Subject: Four-axis SCARA robot with built-in controller

We supply handling equipment to builders of assembly machines, mostly for electronics plants. They build the robot into their own machines, so it has to drop onto tables that they already make. We expect to take 1,000 a year and can pay about €6,000 each.

Our customers have no room for a control cabinet. They want to connect mains, network, air and signals to the robot itself, and to exchange its electronics from behind without unbolting it.

The robot must reach 600 mm, carry 6 kg and press down with 130 N. We need at least:
- 250 mm of vertical travel, at 0.9 m/s
- 115° of swing to either side, at 3.5 m/s at full reach
- 300° of tool rotation either way
- repeatability of ±0.03 mm in the plane

The table has four M8 threads on 200 mm (front to back) by 155 mm. It also has two 6 mm dowels, 158 mm apart, on a line 98 mm behind the front threads. The base may be 200 mm wide and 290 mm deep, sockets included. Nothing may rise more than 820 mm above the table. One fitter and a helper lift the robot in, so it should stay under 28 kg.

Tools fit ISO 9409-1-50-4-M6. They need a 12-pole signal line, two 6 mm air tubes and one 4 mm tube, all brought to the forearm.

Supply is 230 V single phase, about 1 kW. The plants are clean and dry, up to 40 °C, and IP20 is enough. Safety follows ISO 10218-1: a two-channel stop, and no more than 250 mm/s at the tool in manual mode. The tool must not sink when power fails.

**Design reasoning**

**What the arm has to withstand**

1. **Load cases.**
   - Raising: 6 kg plus about 0.8 kg of quill weighs 6.8 × 9.81 = 67 N.
   - Pressing: 130 N at 600 mm tilts the shoulder bearing with 78 N m.
   - Swinging: the tool's 6 kg gives 6 × 0.6² = 2.2 kg m² about the shoulder. With the arm and the geared rotor I estimate 4.1 kg m².
   - Accuracy: ±0.03 mm at 600 mm is 10 seconds of arc.

**Where the lift and the controller go**

2. **Only the quill rises.** A lift in the column would raise about 12 kg of arm with the 6 kg, which takes 177 N just to hold. The quill needs 67 N. One hollow 20 mm ball screw spline both lifts and turns the tool, so no second guide stands beside it. Its stroke is 300 mm.

3. **Links of 335 and 265 mm.** Compared with two links of 300 mm, the shorter forearm cuts the payload's inertia at the elbow from 0.54 to 0.42 kg m².

4. **The controller stands in the base.** In the forearm it would add to the swinging mass. In the base it makes the column 250 mm tall, which the quill's travel needs anyway. Drives, supply and computer sit on one aluminium sheet, screwed to the lower back panel and guided by a rail. It draws out backward and needs about 220 mm of free room. Air and tool signals have their own panel above, so they stay connected to the arm. Two 60 mm fans blow through the drives' heat sinks, and the air leaves by side windows.

**Four axes, four servos**

5. **Shoulder and elbow: strain wave units.** A planetary gearbox with 3 minutes of backlash costs less, but would let the tool move 0.5 mm at full reach.
   - Shoulder: size 25, 80:1, with the ring gear as output. The 400 W servo gives 1.27 × 81 × 0.7 = 72 N m; I rate the joint at 71 N m, and 178 N m at peak. 178 / 4.1 = 43 rad/s², so 420°/s is reached in about 0.17 s.
   - Elbow: size 20, 50:1, rated 33 N m and 73 N m at peak, at 700°/s. It uses the same servo.
   - Each unit's crossed roller bearing carries the tilting load, so neither joint needs a second bearing.

6. **Lift: a 100 W servo, a belt between pulleys of 20 and 30 teeth, and a 20 mm lead.** 0.32 × 1.5 × 2π / 0.020 × 0.87 = 131 N continuous. At 1.1 m/s the servo turns at 4,950 rpm, below its 6,000. It stands 205 mm behind the quill, near the elbow, where it adds less inertia than at the nose.

7. **Roll: a second 100 W servo and two belts.** 72/20 × 40/14 gives 10.3:1, and 3 N m rated. A third strain wave unit would do this too; the price decides for belts.

8. **Brakes on lift and roll.** The load puts 67 × 0.020 / 2π / 1.5 = 0.14 N m on the lift servo, whose brake holds 0.35 N m. With only the screw nut held, the quill could screw itself down by turning, so the roll has a brake as well. A button on the forearm releases both. Shoulder and elbow turn about vertical axes and have no brakes.

**When an axis overruns**

9. **Renewable stops.** The shoulder's steel arc meets an aluminium pad 50.5 mm from the axis. Peak torque presses it with 178 / 0.0505 = 3.5 kN, which it bears. In an overrun it crushes at about 23 kN, an estimate still to be tested. Were the arm rigid, it would bring ½ × 4.1 × 7.33² = 110 J from top speed; against the drive's push that takes 110 / (23 − 3.5) = 5.6 mm. The pad is 22 mm long, and at 120° of swing the arm has 12 mm to go before it reaches the tower. At 132° it would have 1.7 mm, which takes less than half of the 110 J. The elbow's steel block has a ring at each end that flattens in the same way and takes about 6 kN × 8 mm = 48 J. That is too little: load, quill and nuts bring ½ × 7.6 × 0.265² × 12.2² = 40 J and the drive 73 / 0.065 × 0.008 = 9 J, before forearm and rotor. The rings must be made stronger. The quill meets urethane rings 3 mm beyond each end of its stroke.

**Leads across two turning joints**

10. **A conduit over the arm.** Sixteen leads and tubes make a 19 mm bundle. Inside the joints it would need hollow reducers, with each servo set aside on a belt. A 32 mm conduit rises from a turret behind the shoulder and enters the forearm on the elbow's axis, with a swivel at each end. The tool's signal socket and three air elbows sit on the forearm.

11. **Stopping.** Stop, guard and enabling switch each have two channels. The drives brake under power, then lose torque 0.4 s later. A key switch selects the mode, and outside automatic the drives hold safely limited speed.

**Making 1,000 a year**

- Base, turret cover, inner arm, forearm chassis: A356 sand castings, milled at the seats. Cores form the hollow base, which a die-casting tool could not draw, and patterns cost far less than dies. Walls get 1.3° of draft and most seats 2 to 3.5 mm of stock.
- Forearm and nose covers: PC-ABS mouldings, because the hood's shape would be costly to form any other way in this number.
- Shoulder plate, lids, sleeves, spacers, belt flange and most pulleys: turned from 6061 bar, with pulley teeth milled afterwards. The roll motor's pulley and the countershaft are C45, the quill's collar and flange stainless steel.
- Nut plate, roll mount, bearing housing, rail and front cover: milled 6061.
- Panels, brackets and plates: laser-cut steel or 5052, bent where needed.
- Shoulder stop: investment-cast steel, so its arc needs little milling.
- Heat sinks: sawn 6063 extrusion.
- Hatch gaskets: die-cut foam. Power and safety boards: FR4 circuit boards.
- Bought: servos, reducers, ball screw spline, belts, bearings, brake, four like drive modules, computer, supply, conduit and sockets.

**Putting it together**

1. Build seal, servo, reducer and stop on the shoulder plate, and lower it into the base.
2. Fit floor, front cover and turret, then put stop pads and post into the inner arm. Grease the gear, bolt the arm on and close the lid.
3. On the bench, fit the elbow drive to the forearm, then spline nut, countershaft, quill, lift drive and roll drive. Tension each belt in its slots before the next drive covers it.
4. Bolt the forearm to the arm from below and close the lower lid.
5. Fit the harness with the forearm cover hanging on the conduit. Plug in, then screw the cover down. Plug tubes and tool lead into the upper back panel, and screw it on.
6. Slide in the controller, and plug it in through the two side hatches. Clamp collar and tool flange to the quill, then close the hatches.
7. Test insulation, stop circuit and brakes, and set the zeros.

For service the forearm cover slides up the conduit with no lead attached, once the quill's collar is off and the conduit's elbow is opened. The lids open for new grease.

**Check against the brief**

The model that follows still lacks three changes, which hold up its release: to the controller's plugs, the elbow's stop rings and the elbow's limit near the base.

- Reach 600 mm: met, 335 + 265.
- Payload 6 kg: met by the drives' ratings, the lift's 131 N against 67 N, while the arm travels with the quill raised; with it fully down, only at reduced speed.
- Press 130 N: to be tested. The sum gives 131 N continuous, which rests on the 87% efficiency assumed; short presses have 390 N.
- Vertical travel and speed: met, 300 mm and 1.1 m/s; over a table without an edge 262 mm, less tool and work, which is the question put below.
- Swing: met, 120° either side, and 7.33 rad/s × 0.6 = 4.4 m/s.
- Tool rotation: met, 360° either way.
- Repeatability: to be tested.
- Table pattern and tool flange: met, 200 × 155 mm with dowels 158 mm apart, 98 mm behind the front holes; four M6 on a 50 mm circle.
- Base: met, 176 mm wide and 260 mm deep, from the round front under the deck to the signal socket on the upper back panel.
- Height: met, 745 mm with the quill on its upper stop.
- Mass: met by estimate at 25 kg; to be weighed.
- No cabinet: met, the controller stands in the base and its sockets are on the robot's back. Electronics exchanged from behind: met in part. The controller draws out backward with the robot bolted down, but its plugs are freed through the side hatches. Leads that stay in the base must end in connectors that part as it draws out, save the earth wires, whose slack keeps it earthed until they are unscrewed behind; the connectors' room and price have to be worked out.
- Signal line and three tubes: met, 12 poles and tubes of 6, 6 and 4 mm.
- 230 V: met. 1 kW: to be measured; the servos' ratings add up to 1,000 W.
- 40 °C: to be tested, drives first. IP20: to be tested.
- ISO 10218-1, with the 250 mm/s limit: circuits provided, their performance level to be worked out, then to be tested. The shoulder stop must hold the loaded arm from top speed: by the sum it needs 5.6 of its 12 mm, to be crash-tested. The elbow's falls short until its rings are stronger.
- Tool held without power: met by the brakes, 2.5 times the load. The small drop while they close is to be tested.
- Price: not costed, which must be done before release. Sand castings, belts, bar-turned parts and shared servos serve it.

**Trade-offs I accept**

- At its lowest the tool flange is 38 mm below the mounting face, so the robot needs a pedestal or a table's edge. The brief names existing tables, so I ask the buyer: have they such an edge, or may a pedestal of up to 820 − 745 − 5 = 70 mm go underneath, with 5 mm kept for the quill's urethane ring to give? Over 250 mm of travel it leaves 300 − 38 − 250 + 70 = 82 mm for tool and work.
- With the quill fully down at top speed, 6 × 7.33² × 0.6 = 193 N bends it by well over a millimetre. Machines should travel with it raised. I have yet to ask the buyer whether theirs can; if not, the quill must be stiffer.
- The shoulder's long stop pads cost 12° of swing to either side, which leaves 120 − 115 = 5° to spare. They still have to be crash-tested with 6 kg at top speed.
- With the shoulder past 80°, the controller limits the elbow to 135° the same way, or the quill would meet the base. At 120° and 135° the tool's axis is still only 236 mm behind the shoulder's, and its flange 236 − 32 − 186 = 18 mm behind the mains inlet. No plug fits there, so the limit must be tightened.
- Without power the arm can be pushed sideways.

design.py (build123d, millimetres) builds the pieces and their assembly, and ends with product, the parts list, where each made piece names the folder of its shop programs. Its other words: bodies: what moves as one, the first standing still; joins: how the copies of a body hold; joints: a tree, each at 0 in the pose drawn; stops: copies that meet at the end of a range; couples: gears, screws, belts and cables; cables: drawn only; order: each copy with the way it comes from, and how far; show: about six seconds of the product at work; stands: false if it is held, hung or bolted down; mounted: what a wall, door or bench holds; yearly: how many are made in a year; spec: the ratings, loads, sizes and flows of such a product; drives: what moves each axis; tools: tool points with their payload; unit: two parts of one bought reducer or screw. Part 1 of 5:

FILE: design.py
"""Four-axis SCARA robot, 600 mm reach, 6 kg, with its controller in the base."""

import math
from bisect import bisect
from dataclasses import dataclass, replace
from functools import cache

from build123d import *

# The castings and covers have their origin on their joint's axis, at the height of the mounting face.

# Axes
INNER_LINK, OUTER_LINK = 335, 265
SHOULDER_RANGE, ELBOW_RANGE, ROLL_RANGE = 120, 150, 360
ELBOW_X, QUILL_X = -INNER_LINK, -OUTER_LINK

# Castings
STOCK = 3
DRAFT = math.tan(math.radians(1.3))  # of the cast walls
CORE_PRINT = 25

# Base
BASE_HALF, COLUMN_R, BASE_BACK, DECK = 70, 56, 168, 250
FOOT_FRONT, FOOT_HALF, FOOT_TOP, FOOT_CORNER = -62, 88, 16, 10
FOOT_BOLT_X, FOOT_BOLT_Y, FOOT_SEAT, SEAT_REACH = (-45, 155), 77.5, 12, 14
FOOT_DOWEL = (53, 79)
RELIEF_X, RELIEF = (-24, 48), 3
TOWER_X, TOWER_EAVE, TURRET_TOP, TONGUE_HALF = 146, 305, 313, 34
TOWER_CHAMFER = 5  # with the turret's wedge, it keeps the castings clear of the inner arm until the shoulder's stop has taken up
FRONT_FACE, FRONT_Z, FRONT_HALF, FRONT_PLAY = -47.5, (28, 62), 27.5, 0.4
FRONT_WALL, FRONT_WINDOW, FRONT_WINDOW_Z = -41, (32, 8), 35
# The sweep from ledge to column: distance round the side from J1, height, and the run and drop of its cove
SWEEP = [(-110, 224, 0, -24), (-89, 224, 0, -24), (-68, 224, 0, -24), (-47, 222, -3, -23), (-27, 214, -6, -20), (-9, 201, -9, -16), (7, 186, -10, -12), (21, 169, -10, -8),
         (33, 150, -9, -5), (42, 130, -8, -3), (48, 109, -6, -2), (52, 88, -5, -1), (53, 66, -4, 0), (53, 44, -3, 0), (53, 22, -3, 0), (53, 0, -3, 0)]
WINDOW_X, WINDOW_Z = (1, 54), (203, 223)
SCREEN_T, SCREEN_SLOT, SCREEN_PITCH = 1, 3, 5
POCKET_LOW, POCKET_TOE, POCKET_DEEP = 163, 30, 8
PANEL_X, PANEL_Z, PANEL_CORNER, PANEL_T, GASKET_T, SEAM = (62, 146), (19, 222), 7, 3, 1, 0.8
GASKET_FREE = 1.5  # squeezed to GASKET_T
PANEL_MID, PANEL_FLOOR = (sum(PANEL_X) / 2, sum(PANEL_Z) / 2), BASE_HALF - PANEL_T - GASKET_T
PANEL_SCREW_Z = (PANEL_Z[0] + 6, PANEL_Z[1] - 6)
HATCH_X, HATCH_Z = (69, 139), (33, 208)
COLUMN_ROOM, THROAT, BOX_ROOM, ROOM_BACK, CEILING, SEAT_CEILING = 50, 49.5, 60, 161, 243, 226
CHEEK_ROOM = [(70, 157), (36, 157, 5), (51, 124), (63, 92), (70, 92)]  # behind the sweep, so that the side walls stay even
FLOOR_OPEN, FLOOR_BACK, BOTTOM_T, BOTTOM_HALF = 46, 150, 4, 56
BOTTOM_TOP = RELIEF + BOTTOM_T
# The connector panel draws out with the controller; the user panel above it stays with the harness
REAR_OPEN, REAR_HALF, REAR_Z, USER_Z, REAR_T = 50, 62, (7, 224), (225, 300), 2
REAR_OPEN_TOP, POST_ROOM = 293, (150.5, ROOM_BACK + 1)
REAR_WIDE, REAR_WIDE_Z, REAR_SCREW_Y = 58, (34, 202), 56  # the opening lets link capacitors and fans pass
CONDUIT_X, CONDUIT_D, CONDUIT_BORE, CABLE_WAY = 136, 32, 26, 28
BUNDLE_D, GROMMET_FLANGE, GROMMET_SQUEEZE, GROMMET_NECK, CLIP_BAND = 19, (38, 1.5), 0.3, (24, 9), (0.8, 5)
TURRET_NOSE, TURRET_R, TURRET_SPREAD, TURRET_EDGE, TURRET_WALL, TURRET_GAP, TONGUE_PLAY = 117, 25, 44, 5, 4.5, 1, 0.3

# Inner arm
ARM_LOW, ARM_TOP, SHOULDER_R, ELBOW_R, ARM_STEP, ARM_WALL = 255, 305, 60, 58, 6.5, 5
STEP_LINE = [(-281, 285), (-238, 279), (-163, 266), (-90, 255), (-55, 250)]
ZERO_LUG = (65, 8, 6)
RIB_BAYS, RIB_X = 3, (-260, -64)
RIB_PITCH = (RIB_X[1] - RIB_X[0] + ARM_WALL) / RIB_BAYS
RIB_CROSSINGS = [RIB_X[0] + k * RIB_PITCH - ARM_WALL / 2 for k in range(1, RIB_BAYS)]
POST_R, POST_D, POST_H = 65, 14, 8
POST_PIN = (10, 40)
DOWEL_TIGHT, DOWEL_FREE = 0.03, 0.02  # a dowel's seat is reamed under size, and the hole that it locates over size
# The shoulder's stop is dowelled through the reducer's outer ring, and runs in a groove of the inner arm. Aluminium pads in the groove's ends bear the
# drive's torque unharmed; in an overrun they crush at about 23 kN, stop the loaded arm within 5.6 of the 12 mm before it reaches the tower, and are then renewed
ARC_R, ARC_W, ARC_H, ARC_SEAT, ARC_SEAT_HALF, ARC_FOOT, ARC_END, ARC_REACH = 50.5, 10, 20.5, 16, 17.5, 4, 28, 80
ARC_PLAY, STOP_PAD_W, STOP_PAD_H, STOP_PAD_NOSE, STOP_SPARE = 0.5, 9, 10, 16, 0.25
ARC_DOWEL, ARC_DOWEL_TURN = (5, 45), 5
LID_D, LID_T, LID_BORE, LID_CIRCLE = 54, 3, 36, 45

# Forearm
CHASSIS_LOW, CHASSIS_TOP, BOSS_LOW, BOSS_R, ELBOW_FLANGE_R, BEAD_TOP = 314, 370, 306, 55, 57.5, 324
NOSE_R, WAIST_R, NECK_BACK, NECK_HALF, CHASSIS_WALL, CHASSIS_FLOOR = 40, 35, 41.5, 44, 4.5, 320
PAD_X, PAD_Z, PAD_SIZE, PAD_FACE, PAD_PITCH = -228, 345, (38, 30), 46, (14, 20)
STOP_X, STOP_T = (-76, -56), 6
# Each end of the elbow's stop block is a ring, which the post flattens in an overrun: about 6 kN over 8 mm
STOP_RING_AT, STOP_RING_R, STOP_RING_BORE, STOP_DOWEL, STOP_DOWEL_PITCH, STOP_SCREW_Y = (-65, 16), 10, 11, (5, 16), 11, 4.5
STOP_DOWEL_PLAY = 0.1  # so that any spare block goes over both dowels
LEDGE_LOW, MOUTH_R, MOUTH_WIDE, MOUTH_HALF, MOUTH_TAPER = 356, 33.5, 26, 23, 125
RIM_LOW, RIM_TOP, COVER_TOP, COVER_WALL, RIM_STEP = 366, 373, 477, 2.5, 3
RIM_NOSE, RIM_BACK, RIM_BACK_X = 45, 55, -5
SKIRT_LOW, SKIRT_BACK = 340, -42
SKIRT_LINE = [(-126, RIM_LOW), (-111, 357), (-97, 347), (-78, SKIRT_LOW)]
# Along the cover: x, height of the crest, lean of the wall per mm, width and height of the shoulder
HOOD = [(-307, 399, 0.04, 19, 21), (-285, 400, 0.04, 24, 24), (-265, 404, 0.05, 29, 26), (-243, 409, 0.06, 34, 30), (-222, 414, 0.07, 37, 34), (-206, 420, 0.08, 37, 35),
        (-184, 434, 0.09, 34, 33), (-158, 451, 0.1, 26, 25), (-136, 467, 0.1, 17, 16), (-123, 473, 0.1, 12, 11), (-107, 476, 0.105, 8, 8), (-90, COVER_TOP, 0.105, 6, 6),
        (-10, COVER_TOP, 0.13, 5, 5), (15, COVER_TOP, 0.11, 5, 5), (47, COVER_TOP, 0.06, 4, 4)]
SCALLOPS = [(-225, 36.5, 32.5, 9), (-15, 48, 44, 12.5)]  # x, y of the screw, y of the hollow's back, its radius
COLLAR_X, COLLAR_R, COLLAR_TOP = QUILL_X + 1.5, 20.5, 421
COLLAR_FOOT, COLLAR_SLOPE, COLLAR_COVE = 404.6, 12, 2.5  # a cove joins the collar to the sloping hood
LAMP_X, LAMP_BOSS, SWIVEL_BOSS, BOSS_TOP = -60, 25, 67, COVER_TOP + 1
BUTTON_AT, BUTTON_LEDGE = (-212, -17), 407
NOSE_COVER_STEP, NOSE_COVER_WALL, NOSE_SLEEVE_R, NOSE_SLEEVE_LOW = 300, 2, 20, 289
PORT_Y, PORT_MOUTH, PORT_R, PORTS = 42.5, 13, 5, [(-100, 356, 4), (-85, 346, 6), (-67, 336, 6)]  # x, height, tube
PORT_EYE, PORT_EYE_T, PORT_GRIP, PORT_SPOT_FACE = 6.5, 9, 10, 8
TOOL_SOCKET_AT, SOCKET_SEAT, SOCKET_BRACKET, TOOL_LEAD_X = (-152, 51, 342), 39, (16, 14, 61), -72  # the bracket's foot, half height and reach

# Quill
QUILL_D, QUILL_BORE, QUILL_WAY, LEAD = 20, 14, 22, 20
TOOL_D, TOOL_T, TOOL_CIRCLE, TOOL_PILOT, TOOL_PILOT_H = 63, 6, 50, 31.5, 6  # ISO 9409-1-50-4-M6
HUB_D, HUB_H, HUB_FOOT, QUILL_SOCKET = 35, 20, (40, 8.5), 7.5
STOP_COLLAR_H, SLIT, CLAMP_R, CLAMP_SEAT, COLLAR_TURN = 10, 1, 13.8, 4, -90
# Collar and tool flange meet a urethane buffer a little beyond each end of the stroke
LIFT_DOWN, LIFT_UP, OVERTRAVEL = 148, 152, 3
BUFFER_D, BUFFER_H, BUFFER_LOW = 34, 8, 285
COLLAR_Z, TOOL_FACE = COLLAR_TOP + BUFFER_H + OVERTRAVEL + LIFT_DOWN, BUFFER_LOW - OVERTRAVEL - LIFT_UP - HUB_H
QUILL_Z = (TOOL_FACE + QUILL_SOCKET, COLLAR_Z + STOP_COLLAR_H)


@dataclass(frozen=True)
class Servo:
    """A flange-mounted AC servo with a multi-turn absolute encoder."""
    side: float
    corner: float
    flange: float
    body: float
    length: float
    spigot: float
    spigot_h: float
    circle: float
    shaft: float
    shaft_h: float
    screws: tuple
    rated: float
    peak: float


@dataclass(frozen=True)
class Reducer:
    """A hat-type strain wave unit with its crossed roller bearing. Heights count from the flexspline's flange."""
    outer: float
    outer_h: float
    outer_circle: float
    gear: float
    gear_circle: float
    cup: float
    inner_h: float
    height: float
    thread: int
    ratio: int
    motor_face: float


@dataclass(frozen=True)
class Wheel:
    """A pulley for HTD belts of that width."""
    pitch: int
    teeth: int
    width: int = 9
    spare: float = 2

    @property
    def tall(self):
        return self.width + self.spare

    @property
    def pitch_r(self):
        return self.pitch * self.teeth / (2 * math.pi)

    @property
    def r(self):
        return round(self.pitch_r - {3: 0.38, 5: 0.57}[self.pitch], 2)

    @property
    def groove(self):
        """ISO 13050, type H: depth, radius of the bottom, lean of each flank, and radius of the tips."""
        return {3: (1.22, 1.02, 8, 0.25), 5: (2.16, 1.56, 7, 0.48)}[self.pitch]


def centres(a, b, belt):
    """The distance at which a belt of that length lies on two pulleys."""
    rest = belt - math.pi * (a.pitch_r + b.pitch_r)
    return round((rest + math.sqrt(rest ** 2 - 8 * (a.pitch_r - b.pitch_r) ** 2)) / 4, 1)


# Drives
SERVO_400 = Servo(60, 8, 7, 70, 92, 50, 3, 70, 14, 30, (45, 135, 225, 315), 1.27, 3.8)
SERVO_100 = Servo(40, 3.5, 6, 48, 68, 30, 2.5, 46, 8, 25, (135, 315), 0.32, 0.95)
SERVO_BRAKED = replace(SERVO_100, body=75, length=95)
SIZE_25 = Reducer(110, 22, 102, 85, 77, 62, 24, 37, 4, 80, -10)
SIZE_20 = Reducer(90, 19, 84, 70, 62, 50, 21, 33, 3, 50, -10)
SEAL_D, SEAL_H, SEAL_LIP, SPIGOT_SOCKET, CORD, GROOVE = 24, 5, 20, SERVO_400.spigot_h + 0.5, 1.5, (2, 1.15)
KEY, LIFT_KEY, COUNTER_KEY = (5, 16, 3), (3, 14, 1.8), (3, 10, 1.8)  # DIN 6885: width, length, depth in the shaft
SERVO_THREAD = 6.2  # blind, so that no hole opens into the grease
PLATE_D, PLATE_T, PLATE_PILOT, PLATE_CIRCLE = 133, 10, 94, 123
SKIRT_BORE, STOP_LUG_LOW, FLANGE_FIRST = 112, 281, 15
SHOULDER_SEAT, ELBOW_SEAT = DECK + SIZE_25.height, CHASSIS_LOW - SIZE_20.height
GEAR_PILOT, ELBOW_RECESS = 4, 93
ELBOW_MOTOR_Z, MOTOR_POCKET = CHASSIS_LOW - SIZE_20.motor_face, (62, 9.5)
LIFT_SMALL, LIFT_LARGE, LIFT_BELT = Wheel(5, 20), Wheel(5, 30, spare=1.5), 535
FIRST_SMALL, FIRST_LARGE, FIRST_BELT = Wheel(3, 20), Wheel(3, 72), 270
SECOND_SMALL, SECOND_LARGE, SECOND_BELT = Wheel(5, 14, 15), Wheel(5, 40, 15), 335
LIFT_X = QUILL_X + centres(LIFT_SMALL, LIFT_LARGE, LIFT_BELT)
COUNTER_X = QUILL_X + centres(SECOND_SMALL, SECOND_LARGE, SECOND_BELT)
ROLL_X = COUNTER_X + centres(FIRST_SMALL, FIRST_LARGE, FIRST_BELT)
LIFT_BELT_Z, FIRST_BELT_Z, SECOND_BELT_Z = 355.5, 384, 336.5
NUT_BODY, NUT_FLANGE, NUT_FLANGE_T, NUT_BODY_H, NUT_CIRCLE, NUT_NOSE, NUT_NOSE_CIRCLE = 48, 64, 6, 19, 56, 35, 28  # compact series of 20 x 20 ball screw splines
NUT_RACE, SCREW_NUT_TAIL, SPLINE_NUT_TAIL = 19, (15, 35), (16, 23)  # radius, and reach from the flange's outer face
SPLINE_SEAT, SPLINE_BOSS, SPLINE_FACE, SCREW_SEAT, SCREW_FACE = 325, 333, 344, 374, 365.5
NUT_PLATE_T, MOTOR_PLATE_T, MOTOR_PLATE_HALF, ROLL_MOUNT_H, WASHER_T = 8, 4, (21, 32), 31, 0.8
LIFT_SLOTS, ROLL_SLOTS, COUNTER_SLOTS, SLOT_PLAY = (12, 27.5), (12, 29), (25, 29), 2
LIFT_SEAT = CHASSIS_TOP - 3
LIFT_FACE = LIFT_SEAT + MOTOR_PLATE_T
BRAKE_D, BRAKE_H, BRAKE_CIRCLE, BRAKE_SEAT, BRAKE_SQUARE = 44, 14, 38, 11.5, 12
BRIDGE_X, BRIDGE_HALF, BRIDGE_T, BRIDGE_TOP, BRIDGE_FOOT, LEG_T, LEG_LIP = (-60, -34), 35, 3, COVER_TOP - 4, 46, 2.5, 20
BRACKET_X, BRACKET_Y, BRACKET_T, BRACKET_TOP, BRACKET_TOE = (-224, -208), -4, 2, BUTTON_LEDGE - 4, 10
CLIP_X, CLIP_Y, CLIP_SIDE = (-135, -165, -195), -38, 6
SWIVEL_D, SWIVEL_T, SWIVEL_CIRCLE, FITTING_D, FITTING_H, FITTING_LEAN, FITTING_KNEE, FITTING_BEND = 60, 8, 52, 37, 45, 45, 16, 25
CONDUIT_RISE, CONDUIT_CROWN = 400, (-30, 613, 11)  # x, height, climb
COUNTER_BEARING, COUNTER_LOW, COUNTER_TOP, LIP_BORE = (10, 26, 8), 356, 389, 22  # 6000
CIRCLIP_T, CIRCLIP_GROOVE = 1.2, (27.2, 1.3)  # DIN 472

# Electronics: cards are x0, x1, z0, z1 on the web of the electronics chassis
# The chassis is screwed to the connector panel by two tabs, and slides out backward on a rail. Leads cross it in a notch.
WEB_T, WEB_X, WEB_LOW, WEB_STEP, WEB_TOP, WEB_NOTCH = 4, (-32, 144), 17, (33, 139), 222, (36, 54, 128, 146)
TABS, TAB_REACH, TAB_SCREW_Y = [(113, 135), (202, WEB_TOP)], 21, 13.5
RAIL_HALF, RAIL_TOP, RAIL_PLAY, RAIL_MOUTH = 7, 22, 0.4, (8, 2)
# A large and a small drive share each heat sink, whose fins stand on the web and make ducts for its fan
DRIVE_PITCH, DRIVE_H, FIN_T, FIN_H, FIN_PITCH, SINK_BASE = 48, 18, 1.5, 16, 6, 4
DRIVE_CARDS = [(58, 142, 26 + DRIVE_PITCH * k, 70 + DRIVE_PITCH * k) for k in range(4)]
SINK_CARDS, SINK_H = [(54, 146, DRIVE_CARDS[k][2], DRIVE_CARDS[k + 1][3]) for k in (0, 2)], FIN_H + SINK_BASE
# A drive's sockets: from x to x, and from height to height about its middle
DRIVE_SOCKETS = {"bus": (69, 75, -17, 17), "control": (77, 83, -17, 17), "encoder": (86, 100, -17, -5), "brake": (86, 92, 5, 15), "cell": (94, 100, 5, 15),
                 "motor": (103, 121, -6, 6), "link": (124, 133, -17, 17)}
SUPPLY_CARD, FILTER_CARD, COMPUTER_CARD = (-30, 34, 23, 137), (-26, 50, 24, 60), (-26, 50, 63, 127)
POWER_CARD, SAFETY_CARD = (58, 144, 21, 141), (34, 144, 146, 222)
BOARD_T, BOARD_SPACER, BOARD_INSET, EAR_T = 1.6, 9, 4.5, 3
# Pin 1 of each plug, about the board's middle
POWER_PLUGS = {"rectifier": (-24, -53), "link": (34, 21), "resistor": (34, 34), "soft start": (37, -29)}
SAFETY_PLUGS = {"supply": (-42, -32), "computer": (-51, -22), "stop": (45, -25), "mode": (31, -16), "drives": (-30, -33), "brake contacts": (1, -33),
                "lift brake": (19, 19), "roll brake": (27.5, 19), "lamp": (39.5, 10), "button": (24, 10), "lower fan": (51, -6), "upper fan": (51, 6), "soft start": (34, -33)}
RESISTOR_AT, FAN_Y, FAN, FAN_HOLES, BATTERY_AT, RECTIFIER_AT = (100, 24), 24, (60, 15), 50, (40, 120), (-24, 70)
EARTH_STUDS, STUD = {"inlet": (-47, 56), "floor": (-47, 126), "forearm": (-47, 140)}, (4, 12)
# Sockets in the two back panels: thread, head's diameter and height, length inside, places (y, z)
FEED_THROUGH, PLUG_LENGTH, PLUG_GRIP = (12, 16, 20, 13), 30, 7  # IEC 61076-2-101, M12 A-coded
SOCKETS = {"Mains inlet": (20, 24, 16, 14, [(-34, 30)]), "Fuse holder": (12, 15, 10, 20, [(0, 30)]), "Mains switch": (16, 19, 5, 18, [(30, 30)]),
           "Network socket": (16, 20, 10, 10, [(-38, 210), (-14, 210)]), "Signal socket": (16, 20, 6, 10, [(-45, 186)]), "Safety socket": (12, 16, 7, 10, [(-45, 162)]),
           "Mode switch": (16, 20, 8, 20, [(-21, 174)]), "Battery holder": (20, 24, 12, 22, [BATTERY_AT]),
           "User socket": (*FEED_THROUGH, [(-25, 259)]), "Small air union": (12, 15, 11, 10, [(24, 280)]), "Air union": (12, 15, 11, 10, [(36, 236), (-40, 236)])}
UNION_TUBES = {"Small air union": 4, "Air union": 6}
PANEL_NUT_FLATS, PANEL_NUT_T = {12: 15, 16: 19, 20: 24}, 3

PITCH = {3: 0.5, 4: 0.7, 5: 0.8, 6: 1, 16: 1}  # coarse, but for the lamp's M16
CLEARANCE = {3: 3.4, 4: 4.5, 5: 5.5, 6: 6.6, 8: 9}
CAP_HEAD = {3: 5.5, 4: 7, 5: 8.5}
SUNK_HEAD = {3: 6.72, 4: 8.96}
UP, DOWN, NEAR, FAR, BACK, FRONT = (0, 0, 1), (0, 0, -1), (0, -1, 0), (0, 1, 0), (1, 0, 0), (-1, 0, 0)
SIDES = (-1, 1)
CUT, KEEP = Mode.SUBTRACT, Mode.INTERSECT
SIDE_VIEW = Plane((0, 0, 0), x_dir=BACK, z_dir=NEAR)
END_VIEW = Plane.YZ


def polar(r, angle, x=0, y=0):
    return x + r * math.cos(math.radians(angle)), y + r * math.sin(math.radians(angle))


def circle_of(d, count, z, first=0, x=0):
    """Points on a bolt circle."""
    return [(*polar(d / 2, first + k * 360 / count, x), z) for k in range(count)]


def between(table, x):
    """A table's row at x."""
    k = min(max(bisect([row[0] for row in table], x), 1), len(table) - 1)
    t = min(max((x - table[k - 1][0]) / (table[k][0] - table[k - 1][0]), 0), 1)
    return [a + (b - a) * t for a, b in zip(table[k - 1][1:], table[k][1:])]


def outline(*corners):
    """A sketch through corners (x, y), or (x, y, radius) where they are rounded."""
    turns = []
    for before, corner, after in zip(corners[-1:] + corners[:-1], corners, corners[1:] + corners[:1]):
        at, r = Vector(*corner[:2]), corner[2] if len(corner) > 2 else 0
        a, b = (Vector(*before[:2]) - at).normalized(), (Vector(*after[:2]) - at).normalized()
        half = math.radians(a.get_angle(b)) / 2
        run = r / math.tan(half) if r else 0
        turns.append((at + a * run, at + (a + b).normalized() * (r / math.sin(half) - r) if r else None, at + b * run))
    edges = []
    for (start, middle, end), following in zip(turns, turns[1:] + turns[:1]):
        if middle is not None:
            edges.append(Edge.make_three_point_arc(start, middle, end))
        if (following[0] - end).length > 1e-6:
            edges.append(Edge.make_line(end, following[0]))
    return Face(Wire(edges))


def oblong(x0, x1, y0, y1, r=0):
    return outline((x0, y0, r), (x1, y0, r), (x1, y1, r), (x0, y1, r))


def disc(d, x=0, y=0):
    return Face(Wire.make_circle(d / 2, Plane((x, y, 0))))


def hull(*discs):
    """A sketch drawn tight round discs (x, y, radius), given anticlockwise."""
    ways = [math.degrees(math.atan2(b[1] - a[1], b[0] - a[0]) - math.acos((a[2] - b[2]) / math.dist(a[:2], b[:2]))) for a, b in zip(discs, discs[1:] + discs[:1])]
    edges = []
    for k, (x, y, r) in enumerate(discs):
        turn, following = (ways[k] - ways[k - 1]) % 360, discs[(k + 1) % len(discs)]
        edges.append(Edge.make_three_point_arc(*(polar(r, ways[k - 1] + turn * f, x, y) for f in (0, 0.5, 1))))
        edges.append(Edge.make_line(polar(r, ways[k], x, y), polar(following[2], ways[k], *following[:2])))
    return Face(Wire(edges))


def round_nosed(r, back, corner=0):
    """A sketch that is round about the origin in front and square behind."""
    return outline((-r, -r, r), (back, -r, corner), (back, r, corner), (-r, r, r))


def hexagon(flats, x=0, y=0):
    return outline(*(polar(flats / math.sqrt(3), 60 * k, x, y) for k in range(6)))


def prism(sketch, start, end, mode=Mode.ADD, plane=Plane.XY):
    """Extrudes a sketch, or several, between two heights over a plane."""
    faces = sketch if isinstance(sketch, list) else [sketch]
    extrude([plane.offset(start) * face for face in faces], end - start, dir=plane.z_dir, mode=mode)


def tapered(*levels, mode=Mode.ADD, plane=Plane.XY):
    """Lofts straight through (sketch, height) levels."""
    loft([plane.offset(height) * sketch for sketch, height in levels], ruled=True, mode=mode)


def turned(profile, mode=Mode.ADD, plane=Plane.XY):
    """Revolves a profile of (radius, height) corners about a plane's normal."""
    revolve(Plane(plane.origin, x_dir=plane.x_dir, z_dir=-plane.y_dir) * outline(*profile), Axis(plane.origin, plane.z_dir), mode=mode)


def ring(bore, outside, z0, z1):
    return [(bore / 2, z0), (outside / 2, z0), (outside / 2, z1), (bore / 2, z1)]


def drafted(x0, x1, z0, z1, half, r=0, mode=Mode.ADD):
    """A block that draws both ways from the parting at y = 0."""
    less = half * DRAFT
    end = oblong(x0 + less, x1 - less, z0 + less, z1 - less, r)
    tapered((end, -half), (oblong(x0, x1, z0, z1, r), 0), (end, half), mode=mode, plane=SIDE_VIEW)


def rounded_block(x0, x1, z0, z1, half, r):
    """A drafted block with all its edges rounded, for a core."""
    with BuildPart() as block:
        drafted(x0, x1, z0, z1, half, r)
        fillet([edge for edge in block.edges() if abs(abs(edge.center().Y) - half) < 0.01], r - 2)
    return block.part


def above(x=0, y=0, z=0):
    return Plane((x, y, z))


def facing(point, way):
    return Location(Plane(point, z_dir=way))


@dataclass(frozen=True)
class Holes:
    """Like holes at points on a face, which looks along out."""
    points: list
    out: tuple
    d: float
    depth: float
    tapped: bool = False
    reamed: bool = False
    blind: bool = False
    counterbore: tuple = None
    countersink: float = 0

    @property
    def drill(self):
        return self.d - PITCH[self.d] if self.tapped else self.d

    @property
    def drill_depth(self):
        return self.depth + 3 * PITCH[self.d] if self.tapped and self.blind else self.depth

    def profile(self):
        r, mouth = self.d / 2, 0.01
        if self.counterbore:
            wide, deep = self.counterbore
            corners = [(wide / 2, mouth), (wide / 2, -deep), (r, -deep)]
        elif self.countersink:
            corners = [(self.countersink / 2 + mouth, mouth), (r, r - self.countersink / 2)]
        else:
            corners = [(r, mouth)]
        corners.append((r, -self.depth))
        if self.tapped and self.blind:
            corners += [(self.drill / 2, -self.depth), (self.drill / 2, -self.drill_depth)]
        point = self.drill / 2 * math.tan(math.radians(20)) if self.blind else 0
        return [(0, mouth), *corners, (0, -self.drill_depth - point)]

    def seats(self, lift=0):
        """Where the screws stand."""
        sunk = self.counterbore[1] if self.counterbore else 0
        return [facing(Vector(p) + Vector(self.out) * (lift - sunk), self.out) for p in self.points]

    def threads(self):
        return [{"male": False, "d": self.d, "pitch": PITCH[self.d], "from": list(p), "to": list(Vector(p) - Vector(self.out) * self.depth)} for p in self.points]


def tapped(points, out, size, depth, blind=True):
    return Holes(points, out, size, depth, tapped=True, blind=blind)


def passing(points, out, size, depth, sunk=0):
    """Clearance holes, counterbored for a cap head if sunk."""
    return Holes(points, out, CLEARANCE[size], depth, counterbore=(CAP_HEAD[size] + 1, sunk) if sunk else None)


def countersunk(points, out, size, depth):
    return Holes(points, out, CLEARANCE[size], depth, countersink=SUNK_HEAD[size])


def drill(*patterns):
    for holes in patterns:
        tool = Solid.revolve(Plane.XZ * outline(*holes.profile()), 360, Axis.Z)
        add([facing(p, holes.out) * tool for p in holes.points], mode=CUT)


def bore(d, mouth, floor, x=0, lead=0.5):
    """Cuts an upright seat with a lead-in at its mouth."""
    way = math.copysign(1, floor - mouth)
    turned([(0, mouth - way * 0.01), (d / 2 + lead + 0.01, mouth - way * 0.01), (d / 2, mouth + way * lead), (d / 2, floor), (0, floor)], CUT, above(x))


def at_height(points, z):
    return [(x, y, z) for x, y, *_ in points]


def both_sides(xs, y, z):
    return [(x, side * y, z) for x in xs for side in SIDES]


def swivel_screws(x, z):
    return circle_of(SWIVEL_CIRCLE, 3, z, 60, x)


# ---------------------------------------------------------------- base

FOOT_HOLES = passing(both_sides(FOOT_BOLT_X, FOOT_BOLT_Y, 0), DOWN, 8, FOOT_TOP + 1)
DOWEL_HOLES = Holes(both_sides(FOOT_DOWEL[:1], FOOT_DOWEL[1], 0), DOWN, 6, FOOT_TOP + 1, reamed=True)
BOTTOM_TAPS = tapped([(-FLOOR_OPEN - 5, 0, BOTTOM_TOP), *both_sides((-5, 70, 140), FLOOR_OPEN + 5, BOTTOM_TOP)], DOWN, 3, 5)
PLATE_TAPS = tapped(circle_of(PLATE_CIRCLE, 10, DECK - PLATE_T), UP, 4, 9.5)
LIMIT_TAPS = tapped(both_sides((50,), 60, DECK), UP, 5, 8)
TURRET_TAPS = tapped(both_sides((161,), 27, TOWER_EAVE), UP, 4, 13, blind=False)
PANEL_TAPS = [tapped([(PANEL_MID[0], side * PANEL_FLOOR, z) for z in PANEL_SCREW_Z], (0, side, 0), 3, 6, blind=False) for side in SIDES]
REAR_TAPS = tapped([(BASE_BACK, side * REAR_SCREW_Y, z) for z in (24, 213, 236, 282) for side in SIDES], BACK, 4, 9.5)
FRONT_TAP = tapped([(FRONT_FACE, 0, sum(FRONT_Z) / 2)], FRONT, 3, FRONT_WALL - FRONT_FACE + 0.5, blind=False)
BOTTOM_BACK, BOTTOM_PLAY, PLATE_POCKET, SEAT_WALL = FLOOR_BACK + 8, 0.5, PLATE_D + 0.6, BASE_HALF + 0.05


def sweep_face():
    """The cove that runs from under the ledge down both sides."""
    step, rows = BASE_HALF - COLUMN_R, []
    for side, stations in ((-1, SWEEP[:0:-1]), (1, SWEEP)):
        for along, z, run, drop in stations:
            row = []
            for depth in (-0.2, 0.05, 0.3, 0.55, 0.8, 1.05, 1.3):
                r, part = BASE_HALF - step * depth, 0.45 * depth + 0.55 * depth ** 3
                s = along + run * part
                angle = min(s, 0) / BASE_HALF
                row.append(Vector(max(s, 0) + r * math.sin(angle), side * r * math.cos(angle), z + drop * part))
            rows.append(Edge.make_spline(row))
    return Shell.make_loft([Wire([row]) for row in rows]).face()


def side_recesses(mode=CUT):
    """The hand pocket and its air window, in both sides."""
    (x0, x1), (z0, z1) = WINDOW_X, WINDOW_Z
    for side in SIDES:
        tapered((oblong(x0, x1, z0, z1, 1.5), side * (BASE_HALF + 1)), (oblong(x0 + 1, x1 - 1, z0 + 1, z1 - 1, 1.5), side * (COLUMN_ROOM - 3)), mode=mode, plane=SIDE_VIEW)
        mouth = outline((x0 + 0.5, z0 + 4), (x0 + 0.5, z0 - 2), (POCKET_TOE, POCKET_LOW, 2), (x1 - 0.5, POCKET_LOW, 7), (x1 - 0.5, z0 + 4))
        floor = outline((x0 + 6, z0 + 3), (x0 + 7, z0), (POCKET_TOE + 2, POCKET_LOW + 6, 2), (x1 - 2, POCKET_LOW + 6, 4), (x1 - 2, z0 + 3))
        tapered((mouth, side * (BASE_HALF + 0.2)), (floor, side * (BASE_HALF - POCKET_DEEP)), mode=mode, plane=SIDE_VIEW)


def foot_outline():
    back = BASE_BACK + STOCK
    return outline((FOOT_FRONT - 0.5, 0), (FOOT_FRONT + 2, -FOOT_HALF, FOOT_CORNER), (back, -FOOT_HALF, FOOT_CORNER), (back + 2, 0),
                   (back, FOOT_HALF, FOOT_CORNER), (FOOT_FRONT + 2, FOOT_HALF, FOOT_CORNER))


@cache
def base_casting():
    back = BASE_BACK + STOCK
    with BuildPart() as shoulder:
        prism(round_nosed(BASE_HALF, back + 1), 8, TURRET_TOP + STOCK)
        prism(round_nosed(COLUMN_R - 3, 90), 0, TURRET_TOP + STOCK, CUT)
    housing = max(shoulder.part.split(sweep_face(), Keep.ALL), key=lambda solid: solid.volume)
    column = [(0, 8), (COLUMN_R + 5.5, 8), (COLUMN_R + 5.5, FOOT_TOP - 0.5), (COLUMN_R, FOOT_TOP + 2, 6), (COLUMN_R, TURRET_TOP + STOCK), (0, TURRET_TOP + STOCK)]
    with BuildPart() as casting:
        revolve(END_VIEW * outline(*column), Axis.Z, 180)
        prism(outline(*column[1:-1], *((-r, *rest) for r, *rest in column[-2:0:-1])), 0, 95, plane=END_VIEW)
        add(housing)
        # Deck and tower
        less = FOOT_HALF * DRAFT
        notch = [oblong(-100, TOWER_X - STOCK - 0.5 + d, DECK + STOCK + 0.5 - d, 400, 3) for d in (less, 0, less)]
        tapered(*zip(notch, (-FOOT_HALF, 0, FOOT_HALF)), mode=CUT, plane=SIDE_VIEW)
        roof = [(TONGUE_HALF, TURRET_TOP), (FOOT_HALF, TURRET_TOP - (TURRET_TOP - TOWER_EAVE) * (FOOT_HALF - TONGUE_HALF) / (BASE_HALF - TONGUE_HALF)), (FOOT_HALF, 400)]
        prism(outline((0, TURRET_TOP + 1), *roof, *((-y, z) for y, z in roof[::-1])), 100, 200, CUT, END_VIEW)
        with BuildPart():
            drafted(FOOT_FRONT - 1, back + 5, -STOCK - 1, FOOT_TOP + less, FOOT_HALF)
            prism(foot_outline(), -10, 30, KEEP)
        prism(outline((back + 0.5, 0), (back + 0.5 - 100 * DRAFT, -100), (200, -100), (200, 100), (back + 0.5 - 100 * DRAFT, 100)), -10, 400, CUT)
        side_recesses()
    return casting.part


@cache
def base_core():
    """The room inside the base and its openings, each with its print"""
    with BuildPart() as core:
        turned([(0, FOOT_TOP), (COLUMN_ROOM, FOOT_TOP, 2), (COLUMN_ROOM, SEAT_CEILING - 1, 2), (0, SEAT_CEILING - 1)])
        drafted(-4, 80, FOOT_TOP - 1.5, SEAT_CEILING + 0.5, THROAT, 4)
        add(rounded_block(59, ROOM_BACK + 1, FOOT_TOP - 2, SEAT_CEILING + 1, BOX_ROOM, 5))
        add(rounded_block(72, ROOM_BACK + 0.5, 200, CEILING + 1, BOX_ROOM - 0.5, 5))
        drafted(*HATCH_X, *HATCH_Z, BASE_HALF + CORE_PRINT, 8)
        drafted(ROOM_BACK - 9, BASE_BACK + CORE_PRINT, FOOT_TOP - 0.5, REAR_OPEN_TOP, REAR_OPEN, 4)
        drafted(ROOM_BACK - 8, BASE_BACK + CORE_PRINT - 2, *REAR_WIDE_Z, REAR_WIDE, 4)
        drafted(CONDUIT_X - 12, ROOM_BACK, 230, TOWER_EAVE - 9, TONGUE_HALF - 1, 4)
        # The tower's posts and the cheeks are hollow
        drafted(*POST_ROOM, 232, REAR_OPEN_TOP, BOX_ROOM - 1, 3)
        for side in SIDES:
            extrude(SIDE_VIEW.offset(side * (THROAT - 1)) * outline(*CHEEK_ROOM), BOX_ROOM - THROAT + 0.5, dir=(0, -side, 0), taper=5)
        drafted(-3, FLOOR_BACK + 1, -CORE_PRINT, 30, FLOOR_OPEN - 0.5, 4)
        turned([(0, -CORE_PRINT - 2), (FLOOR_OPEN, -CORE_PRINT), (FLOOR_OPEN, 30), (0, 30)])
        turned([(0, 200), (PLATE_PILOT / 2 - 2.5, 200), (PLATE_PILOT / 2 - 2.5, DECK + CORE_PRINT), (0, DECK + CORE_PRINT + 2)])
        prism(oblong(-COLUMN_R, FRONT_WALL, FRONT_Z[0] - 4, FRONT_Z[1] + 4, 3), -COLUMN_ROOM, COLUMN_ROOM, CUT, SIDE_VIEW)
    return core.part


def front_window():
    """It lets a probe or a service lead in at the controller's front end"""
    wide, high = FRONT_WINDOW
    return hull(*((side * (wide - high) / 2, FRONT_WINDOW_Z, high / 2) for side in SIDES))


def tower_corner(side):
    """The line of the chamfer on one of the tower's front corners."""
    return Vector(TOWER_X, side * (BASE_HALF - TOWER_CHAMFER)), Vector(1, side).normalized()


def panel_outline(grow=0):
    return oblong(PANEL_X[0] - grow, PANEL_X[1] + grow, PANEL_Z[0] - grow, PANEL_Z[1] + grow, PANEL_CORNER + grow)


def bottom_outline(grow=0):
    return round_nosed(BOTTOM_HALF + grow, BOTTOM_BACK + grow, 10 + grow)


def bolt_seats():
    front, back = FOOT_BOLT_X[0] + SEAT_REACH, FOOT_BOLT_X[1] - SEAT_REACH
    return [oblong(-80, front, FOOT_SEAT, FOOT_SEAT + 10, 5), oblong(back, 190, FOOT_SEAT, FOOT_SEAT + 10, 5)]


def make_base():
    with BuildPart() as base:
        add(base_casting())
        add(base_core(), mode=CUT)
        # Sole, back, deck and the tower's face
        prism(outline((-100, 0), (RELIEF_X[0], 0), (RELIEF_X[0], RELIEF), (RELIEF_X[1], RELIEF), (RELIEF_X[1], 0), (BASE_BACK, 0), (BASE_BACK, 400),
                      (TOWER_X, 400), (TOWER_X, DECK), (-100, DECK)), -100, 100, KEEP, SIDE_VIEW)
        prism(oblong(100, 200, -TONGUE_HALF, TONGUE_HALF), TOWER_EAVE, 400, CUT)
        prism(disc(CABLE_WAY, CONDUIT_X), TOWER_EAVE - 12, TOWER_EAVE, CUT)
        prism(bottom_outline(BOTTOM_PLAY), -1, BOTTOM_TOP, CUT)
        prism(oblong(-BASE_HALF, FRONT_FACE, *FRONT_Z), -BASE_HALF, BASE_HALF, CUT, SIDE_VIEW)
        prism(front_window(), FRONT_FACE, FRONT_WALL + 1, CUT, END_VIEW)
        # Seat of the shoulder plate
        bore(PLATE_POCKET, DECK, DECK - PLATE_T)
        bore(PLATE_PILOT, DECK - PLATE_T, SEAT_CEILING - 4)
        for side in SIDES:
            prism(panel_outline(SEAM), side * PANEL_FLOOR, side * (BASE_HALF + 1), CUT, SIDE_VIEW)
            start, way = tower_corner(side)
            end = start + way * 2 * TOWER_CHAMFER
            prism(outline((start.X, start.Y), (end.X, end.Y), (start.X, end.Y)), DECK, TURRET_TOP, CUT)
            prism(bolt_seats(), side * SEAT_WALL, side * 100, CUT, SIDE_VIEW)
        drill(FOOT_HOLES, DOWEL_HOLES, BOTTOM_TAPS, PLATE_TAPS, LIMIT_TAPS, TURRET_TAPS, *PANEL_TAPS, REAR_TAPS, FRONT_TAP)
    return base.part


FRONT_COVER_Z = (FRONT_Z[0] + FRONT_PLAY, FRONT_Z[1] - FRONT_PLAY)
FRONT_SCREW = countersunk([(-COLUMN_R, 0, sum(FRONT_Z) / 2)], FRONT, 3, COLUMN_R + FRONT_FACE)


def front_cover_outline():
    return (disc(2 * COLUMN_R) & oblong(-BASE_HALF, FRONT_FACE, -FRONT_HALF, FRONT_HALF)).face()


def make_front_cover():
    with BuildPart() as cover:
        prism(front_cover_outline(), *FRONT_COVER_Z)
        drill(FRONT_SCREW)
    return cover.part


TURRET_SCREWS = passing(at_height(TURRET_TAPS.points, TURRET_TOP), UP, 4, TURRET_TOP - TOWER_EAVE, sunk=4.2)
TURRET_SWIVEL_TAPS = tapped(swivel_screws(CONDUIT_X, TURRET_TOP), UP, 3, TURRET_TOP - TOWER_EAVE + 2, blind=False)
TURRET_BACK, TURRET_LOW = TOWER_X - 0.5, DECK + TURRET_GAP


def turret_outline(less=0):
    """A wedge that clears the inner arm at both ends of its swing."""
    back, spread = TURRET_BACK + 12, math.radians(TURRET_SPREAD)
    tip = TURRET_NOSE - (TURRET_R - less) / math.cos(spread)
    half = (back - tip) / math.tan(spread)
    return outline((tip, 0, TURRET_R - less), (back, -half), (back, half))


@cache
def turret_casting():
    low, top, lean = TURRET_LOW - STOCK, TURRET_TOP + 2, 2.5
    slope = (TURRET_TOP - TOWER_EAVE) / (BASE_HALF - TONGUE_HALF)
    with BuildPart() as casting:
        tapered((turret_outline(), low), (turret_outline(lean), top))
        # The corners stop at the base's sides, and the shoulders fall like the tower's
        eave = BASE_HALF - 1.3
        section = [(BASE_HALF, low), (eave, TOWER_EAVE + 1.3 * slope), (TONGUE_HALF - 2 / slope, top)]
        prism(outline(*section, *((-y, z) for y, z in section[::-1])), 80, 200, KEEP, END_VIEW)
        fillet([edge for edge in casting.edges() if edge.bounding_box().min.Z > TOWER_EAVE - 1 and edge.bounding_box().size.X > 1 and edge.bounding_box().size.Y > 1], TURRET_EDGE)
        back, half = TURRET_BACK + 2, TONGUE_HALF + 2
        prism(outline((back + 1.5, low - 1), (200, low - 1), (200, 400), (back - 0.3, 400), (back - 0.3, top)), -100, 100, CUT, SIDE_VIEW)
        tapered(*((oblong(TURRET_BACK + 0.5, BASE_BACK + 2.5 - d, d - half, half - d), z) for d, z in ((0, TOWER_EAVE - 2), (0.4, top))))
    return casting.part


@cache
def turret_core():
    """The room in the turret and under its tongue, with its print"""
    low, top = TURRET_LOW - STOCK, TOWER_EAVE - 2
    with BuildPart() as core:
        tapered(*((turret_outline(TURRET_WALL + less), z) for less, z in ((1, low - 15), (0, low), (2.3, top - 3), (5, top))))
        side = [(BASE_HALF - TURRET_WALL - 1, low - 15), (BASE_HALF - TURRET_WALL, low), (BASE_HALF - TURRET_WALL - 1.8, top - 2, 3), (TONGUE_HALF + 3, top)]
        prism(outline(*side, *((-y, *rest) for y, *rest in side[::-1])), 80, 200, KEEP, END_VIEW)
        prism(outline((80, low - 15), (TURRET_BACK + 10, low - 15), (TURRET_BACK + 11, low), (TURRET_BACK + 9, top), (80, top)), -100, 100, KEEP, SIDE_VIEW)
        tapered(*((oblong(TURRET_BACK, BASE_BACK + 12 - d, d - TONGUE_HALF - 6, TONGUE_HALF + 6 - d), z) for d, z in ((1, low - 15), (0, low), (2, top))))
    return core.part


def make_turret_cover():
    with BuildPart() as cover:
        add(turret_casting())
        add(turret_core(), mode=CUT)
        half = TONGUE_HALF - TONGUE_PLAY
        prism(outline((80, -100), (TURRET_BACK, -100), (TURRET_BACK, -half), (BASE_BACK, -half), (BASE_BACK, half), (TURRET_BACK, half), (TURRET_BACK, 100), (80, 100)),
              TURRET_LOW, TURRET_TOP, KEEP)
        prism(oblong(TURRET_BACK, 200, -100, 100), 200, TOWER_EAVE, CUT)
        prism(disc(CABLE_WAY, CONDUIT_X), TOWER_EAVE - 5, TURRET_TOP, CUT)
        drill(TURRET_SCREWS, TURRET_SWIVEL_TAPS)
    return cover.part

# ---------------------------------------------------------------- inner arm

SHOULDER_SCREWS = passing(circle_of(SIZE_25.gear_circle, 16, ARM_TOP), UP, 4, ARM_TOP - SHOULDER_SEAT, sunk=6)
ELBOW_SCREWS = passing(circle_of(SIZE_20.gear_circle, 16, ARM_LOW, x=ELBOW_X), DOWN, 3, ELBOW_SEAT - ARM_LOW, sunk=4)
LID_TAPS = [tapped(circle_of(LID_CIRCLE, 4, ARM_TOP - LID_T, 45), UP, 3, 6.5), tapped(circle_of(LID_CIRCLE, 4, ARM_LOW + LID_T, 45, ELBOW_X), DOWN, 3, 6.5)]
POST_HOLE = Holes([(ELBOW_X + POST_R, 0, ARM_TOP)], UP, POST_PIN[0] - DOWEL_TIGHT, POST_PIN[1] - POST_H + 2, reamed=True, blind=True)
# O-rings, by their bore: under the flexspline's flange and on the ring gear
FLANGE_RING, GEAR_RING = {SIZE_25: 91, SIZE_20: 75}, {SIZE_25: 66, SIZE_20: 53}
LID_RING_D, LID_POCKET = LID_BORE + 3.9, LID_D + 0.4
# A pad's face meets the stop STOP_SPARE degrees past the range; the middle of its round back is where the groove ends
STOP_PAD_TURN, STOP_GROOVE_R, STOP_GROOVE_TOP = SHOULDER_RANGE + STOP_SPARE + ARC_END, ARC_W / 2 + ARC_PLAY, DECK + SIZE_25.outer_h + ARC_H + ARC_PLAY
STOP_GROOVE_END = STOP_PAD_TURN + math.degrees(math.asin(STOP_PAD_NOSE / ARC_R))


def arm_outline(grow=0):
    return hull((ELBOW_X, 0, ELBOW_R + grow), (0, 0, SHOULDER_R + grow))


def groove_for(ring_bore, face, way):
    """The profile of an O-ring's groove, sunk from a face."""
    middle = ring_bore + CORD
    return ring(middle - GROOVE[0], middle + GROOVE[0], face, face + way * GROOVE[1])


def arc_slot(r, end):
    """A sketch that follows the stop's circle to that angle on both sides of +x, and has round ends."""
    sides = [Edge.make_three_point_arc(*(polar(ARC_R + side * r, k * end) for k in (-1, 0, 1))) for side in SIDES]
    ends = [Edge.make_three_point_arc(*(polar(r, side * (end + turn), *polar(ARC_R, side * end)) for turn in (0, 90, 180))) for side in SIDES]
    return Face(Wire([sides[0], ends[0], sides[1], ends[1]]))


def zero_lug(less=0):
    reach, wide, _ = ZERO_LUG
    return oblong(ELBOW_X - reach + less, ELBOW_X - 50, less - wide / 2, wide / 2 - less, 2)


@cache
def arm_casting():
    top = ARM_TOP + 2
    less = (top - ARM_LOW) * DRAFT
    with BuildPart() as casting:
        tapered((arm_outline(0.4 - less), ARM_LOW), (arm_outline(0.4), top))
        start = (ELBOW_X - 80, STEP_LINE[0][1])
        step = Wire([Edge.make_line(start, STEP_LINE[0]), Edge.make_spline([Vector(p) for p in STEP_LINE], [Vector(1, 0), Vector(1, -0.15)]),
                     *Wire.make_polygon([STEP_LINE[-1], (STEP_LINE[-1][0], 240), (start[0], 240), start], close=False).edges()])
        prism(Face(step), -80, 80, CUT, SIDE_VIEW)
        tapered((arm_outline(-ARM_STEP - less), ARM_LOW), (arm_outline(-ARM_STEP + 0.5), top))
        tapered((zero_lug(0.3), ARM_TOP - ZERO_LUG[2]), (zero_lug(), top))
        # Bays between the ribs
        half = ELBOW_R - ARM_STEP - ARM_WALL
        for k in range(RIB_BAYS):
            for side in SIDES:
                x = RIB_X[0] + k * RIB_PITCH
                bay = [oblong(x + d, x + RIB_PITCH - ARM_WALL - d, *sorted((side * (2 + d), side * (half - d))), 8 - d) for d in (0, 1.4, 4)]
                tapered(*zip(bay, (ARM_LOW - 1, ARM_TOP - ARM_WALL - 3, ARM_TOP - ARM_WALL)), mode=CUT)
        # Room for the shoulder's reducer
        r, gear = SKIRT_BORE / 2 - 2, SIZE_25.gear / 2 - 2.5
        turned([(0, ARM_LOW - 1), (r, ARM_LOW - 1), (r - 1, STOP_LUG_LOW - 2, 3), (gear, STOP_LUG_LOW - 2, 2), (gear - 0.5, SHOULDER_SEAT - 2, 3), (0, SHOULDER_SEAT - 2)], CUT)
    return casting.part


def elbow_core():
    """The room for the elbow's reducer, with its print"""
    r, floor, top = ELBOW_RECESS / 2 - 2, ELBOW_SEAT + GEAR_PILOT + 2, ARM_TOP + 2
    with BuildPart() as core:
        turned([(0, floor), (r - 1, floor, 3), (r, top), (r - 1.5, top + 15), (0, top + 15)], plane=above(ELBOW_X))
    return core.part


def make_inner_arm():
    with BuildPart() as arm:
        add(arm_casting())
        add(elbow_core(), mode=CUT)
        prism(arm_outline(20), ARM_TOP, ARM_TOP + 5, CUT)
        # Shoulder: skirt, groove for the stop, pilot, room for the wave generator, lid
        prism(disc(SKIRT_BORE), ARM_LOW - 1, STOP_LUG_LOW, CUT)
        prism(arc_slot(STOP_GROOVE_R, STOP_GROOVE_END), STOP_LUG_LOW, STOP_GROOVE_TOP, CUT)
        bore(SIZE_25.gear, STOP_LUG_LOW, SHOULDER_SEAT)
        turned(groove_for(GEAR_RING[SIZE_25], SHOULDER_SEAT, 1), CUT)
        prism(disc(LID_POCKET), ARM_TOP - LID_T, ARM_TOP, CUT)
        prism(disc(LID_RING_D), ARM_TOP - LID_T - GROOVE[1], ARM_TOP, CUT)
        prism(disc(LID_BORE), SHOULDER_SEAT, ARM_TOP, CUT)
        # Elbow
        prism(disc(ELBOW_RECESS, ELBOW_X), ELBOW_SEAT + GEAR_PILOT, ARM_TOP, CUT)
        bore(SIZE_20.gear, ELBOW_SEAT + GEAR_PILOT, ELBOW_SEAT, ELBOW_X)
        turned(groove_for(GEAR_RING[SIZE_20], ELBOW_SEAT, -1), CUT, above(ELBOW_X))
        prism(disc(LID_POCKET, ELBOW_X), ARM_LOW - 1, ARM_LOW + LID_T, CUT)
        prism(disc(LID_RING_D, ELBOW_X), ARM_LOW, ARM_LOW + LID_T + GROOVE[1], CUT)
        prism(disc(LID_BORE, ELBOW_X), ARM_LOW, ELBOW_SEAT, CUT)
        drill(SHOULDER_SCREWS, ELBOW_SCREWS, *LID_TAPS, POST_HOLE)
    return arm.part


# ---------------------------------------------------------------- forearm chassis

def servo_screws(servo, z, x=0):
    return [(*polar(servo.circle / 2, angle, x), z) for angle in servo.screws]


def slot_screws(x, spread, z):
    return both_sides((x - spread[0], x + spread[0]), spread[1], z)


ELBOW_MOTOR_TAPS = tapped(servo_screws(SERVO_400, ELBOW_MOTOR_Z), UP, 4, SERVO_THREAD)
ELBOW_REDUCER_TAPS = tapped(circle_of(SIZE_20.outer_circle, 12, CHASSIS_LOW, FLANGE_FIRST), DOWN, 3, 7)
SPLINE_TAPS = tapped(circle_of(NUT_CIRCLE, 6, SPLINE_SEAT, 30, QUILL_X), DOWN, 4, SPLINE_BOSS - SPLINE_SEAT + 1, blind=False)
NOSE_COVER_TAPS = tapped([*both_sides((QUILL_X - 15,), 32.5, CHASSIS_LOW), *both_sides((QUILL_X + 25,), 26.5, CHASSIS_LOW), (QUILL_X + 61, 0, CHASSIS_LOW)], DOWN, 3, 7)
STOP_MID, STOP_FLOOR = sum(STOP_X) / 2, ELBOW_MOTOR_Z - CHASSIS_LOW + 2.5
STOP_TAPS = tapped(both_sides((STOP_MID,), STOP_SCREW_Y, CHASSIS_LOW), DOWN, 3, 7.5)
STOP_DOWEL_HOLES = Holes([(STOP_MID + side * STOP_DOWEL_PITCH / 2, 0, CHASSIS_LOW) for side in SIDES], DOWN, STOP_DOWEL[0] - DOWEL_TIGHT, STOP_FLOOR, reamed=True)
NUT_PLATE_TAPS = tapped(both_sides((QUILL_X + 20,), 33.5, CHASSIS_TOP) + both_sides((QUILL_X + 57,), 29.5, CHASSIS_TOP), UP, 4, 9.5)
COUNTER_TAPS = tapped(slot_screws(COUNTER_X, COUNTER_SLOTS, CHASSIS_TOP), UP, 4, 9.5)
ROLL_TAPS = tapped(slot_screws(ROLL_X, ROLL_SLOTS, CHASSIS_TOP), UP, 4, 9.5)
LIFT_TAPS = tapped(slot_screws(LIFT_X, LIFT_SLOTS, LIFT_SEAT), UP, 4, LIFT_SEAT - LEDGE_LOW + 1, blind=False)
BOND_TAP = tapped([(NECK_BACK - 5, 0, CHASSIS_TOP)], UP, 4, 9.5)
CLIP_HOLES = Holes([(x, CLIP_Y, CHASSIS_TOP) for x in CLIP_X], UP, 3, 4, blind=True)
BRIDGE_TAPS = tapped(both_sides((BRIDGE_X[0] + 6, BRIDGE_X[1] - 6), BRIDGE_FOOT - 4.5, CHASSIS_TOP), UP, 4, 7.5)
COVER_TAPS = tapped([p for x, y, *_ in SCALLOPS for p in both_sides((x,), y, CHASSIS_TOP)], UP, 4, 6.2)
PAD_TAPS = [tapped([(PAD_X + i * PAD_PITCH[0], side * PAD_FACE, PAD_Z + j * PAD_PITCH[1] / 2) for i in (-1, 0, 1) for j in SIDES], (0, side, 0), 4, 6) for side in SIDES]
# Each air elbow is screwed to a boss by its eye. The upper one's release ring stays clear under the cover's seat; the lower two take their tubes through holes in the deck
PORT_SEAT = PORT_Y - PORT_R
PORT_TAPS = tapped([(x - PORT_EYE, -PORT_SEAT, z + PORT_EYE) for x, z, _ in PORTS], NEAR, 3, 8.5)
PORT_HOLES = Holes([(x, -PORT_Y, CHASSIS_TOP) for x, *_ in PORTS[1:]], UP, 7, 7)
SOCKET_TAPS = tapped([(TOOL_SOCKET_AT[0] - SOCKET_BRACKET[0] + 5, SOCKET_SEAT, TOOL_SOCKET_AT[2] + side * (SOCKET_BRACKET[1] - 4)) for side in SIDES], FAR, 3, 7, blind=False)
SPIGOT_INSET, SPIGOT_LOW, NUT_FLANGE_ROOM = COVER_WALL + 0.5, RIM_LOW - 0.3, NUT_FLANGE + 0.6


def rim_outline(less=0):
    return hull((QUILL_X, 0, RIM_NOSE - less), (RIM_BACK_X, 0, RIM_BACK - less))


def waist_outline(less=0):
    return hull((QUILL_X, 0, NOSE_R - less), (0, 0, WAIST_R - less))


def bead_outlines(less=0):
    """The bead along the sole, and its widening into the elbow's flange."""
    return [hull((x, 0, front - less), (0, 0, back - less)) for x, front, back in ((QUILL_X, NOSE_R - 2, 42), (-130, 30, ELBOW_FLANGE_R - 1))]


def neck_outline():
    """A little fuller than a circle, so that the servo's corners have a wall round them."""
    full = lambda v: math.copysign(abs(v) ** (2 / 2.3), v)
    points = [Vector(NECK_BACK * full(c), NECK_HALF * full(s)) for c, s in (polar(1, 7.5 + 15 * k) for k in range(12, 36))]
    return Face(Wire([Edge.make_spline(points, periodic=True)]))


def belt_way(less=0):
    """The opening in the deck, through which belts and pulleys go in."""
    taper = hull((QUILL_X, 0, MOUTH_WIDE - less), (QUILL_X + MOUTH_TAPER, 0, MOUTH_HALF - less))
    return (taper + oblong(QUILL_X + MOUTH_TAPER, 0, less - MOUTH_HALF, MOUTH_HALF - less)).face()


def lift_recess():
    """The motor plate slides in it."""
    long, wide = MOTOR_PLATE_HALF
    return oblong(LIFT_X - long - SLOT_PLAY - 2, LIFT_X + long + SLOT_PLAY + 2, -wide - 0.5, wide + 0.5, 5.5)


def motor_pocket(less=0):
    half = MOTOR_POCKET[0] / 2 - less
    return oblong(-half, half, -half, half, MOTOR_POCKET[1])


def pad_outline(grow=0):
    wide, high = (v / 2 + grow for v in PAD_SIZE)
    return oblong(PAD_X - wide, PAD_X + wide, PAD_Z - high, PAD_Z + high, 3 + grow)


def socket_seat(grow=0):
    """The pad under the tool socket's bracket"""
    (x, _, z), (foot, half, _) = TOOL_SOCKET_AT, SOCKET_BRACKET
    return oblong(x - foot - grow, x - 2 + grow, z - half - grow, z + half + grow, 2 + grow)


def deck_notches():
    """Open to the edge: one for the upper air elbow, and one in which the tool's lead is laid with its plug on"""
    return [hull((x, side * PORT_Y, r), (x, side * (RIM_BACK + r), r)) for x, side, r in ((PORTS[0][0], -1, PORT_R + 0.5), (TOOL_LEAD_X, 1, 4))]
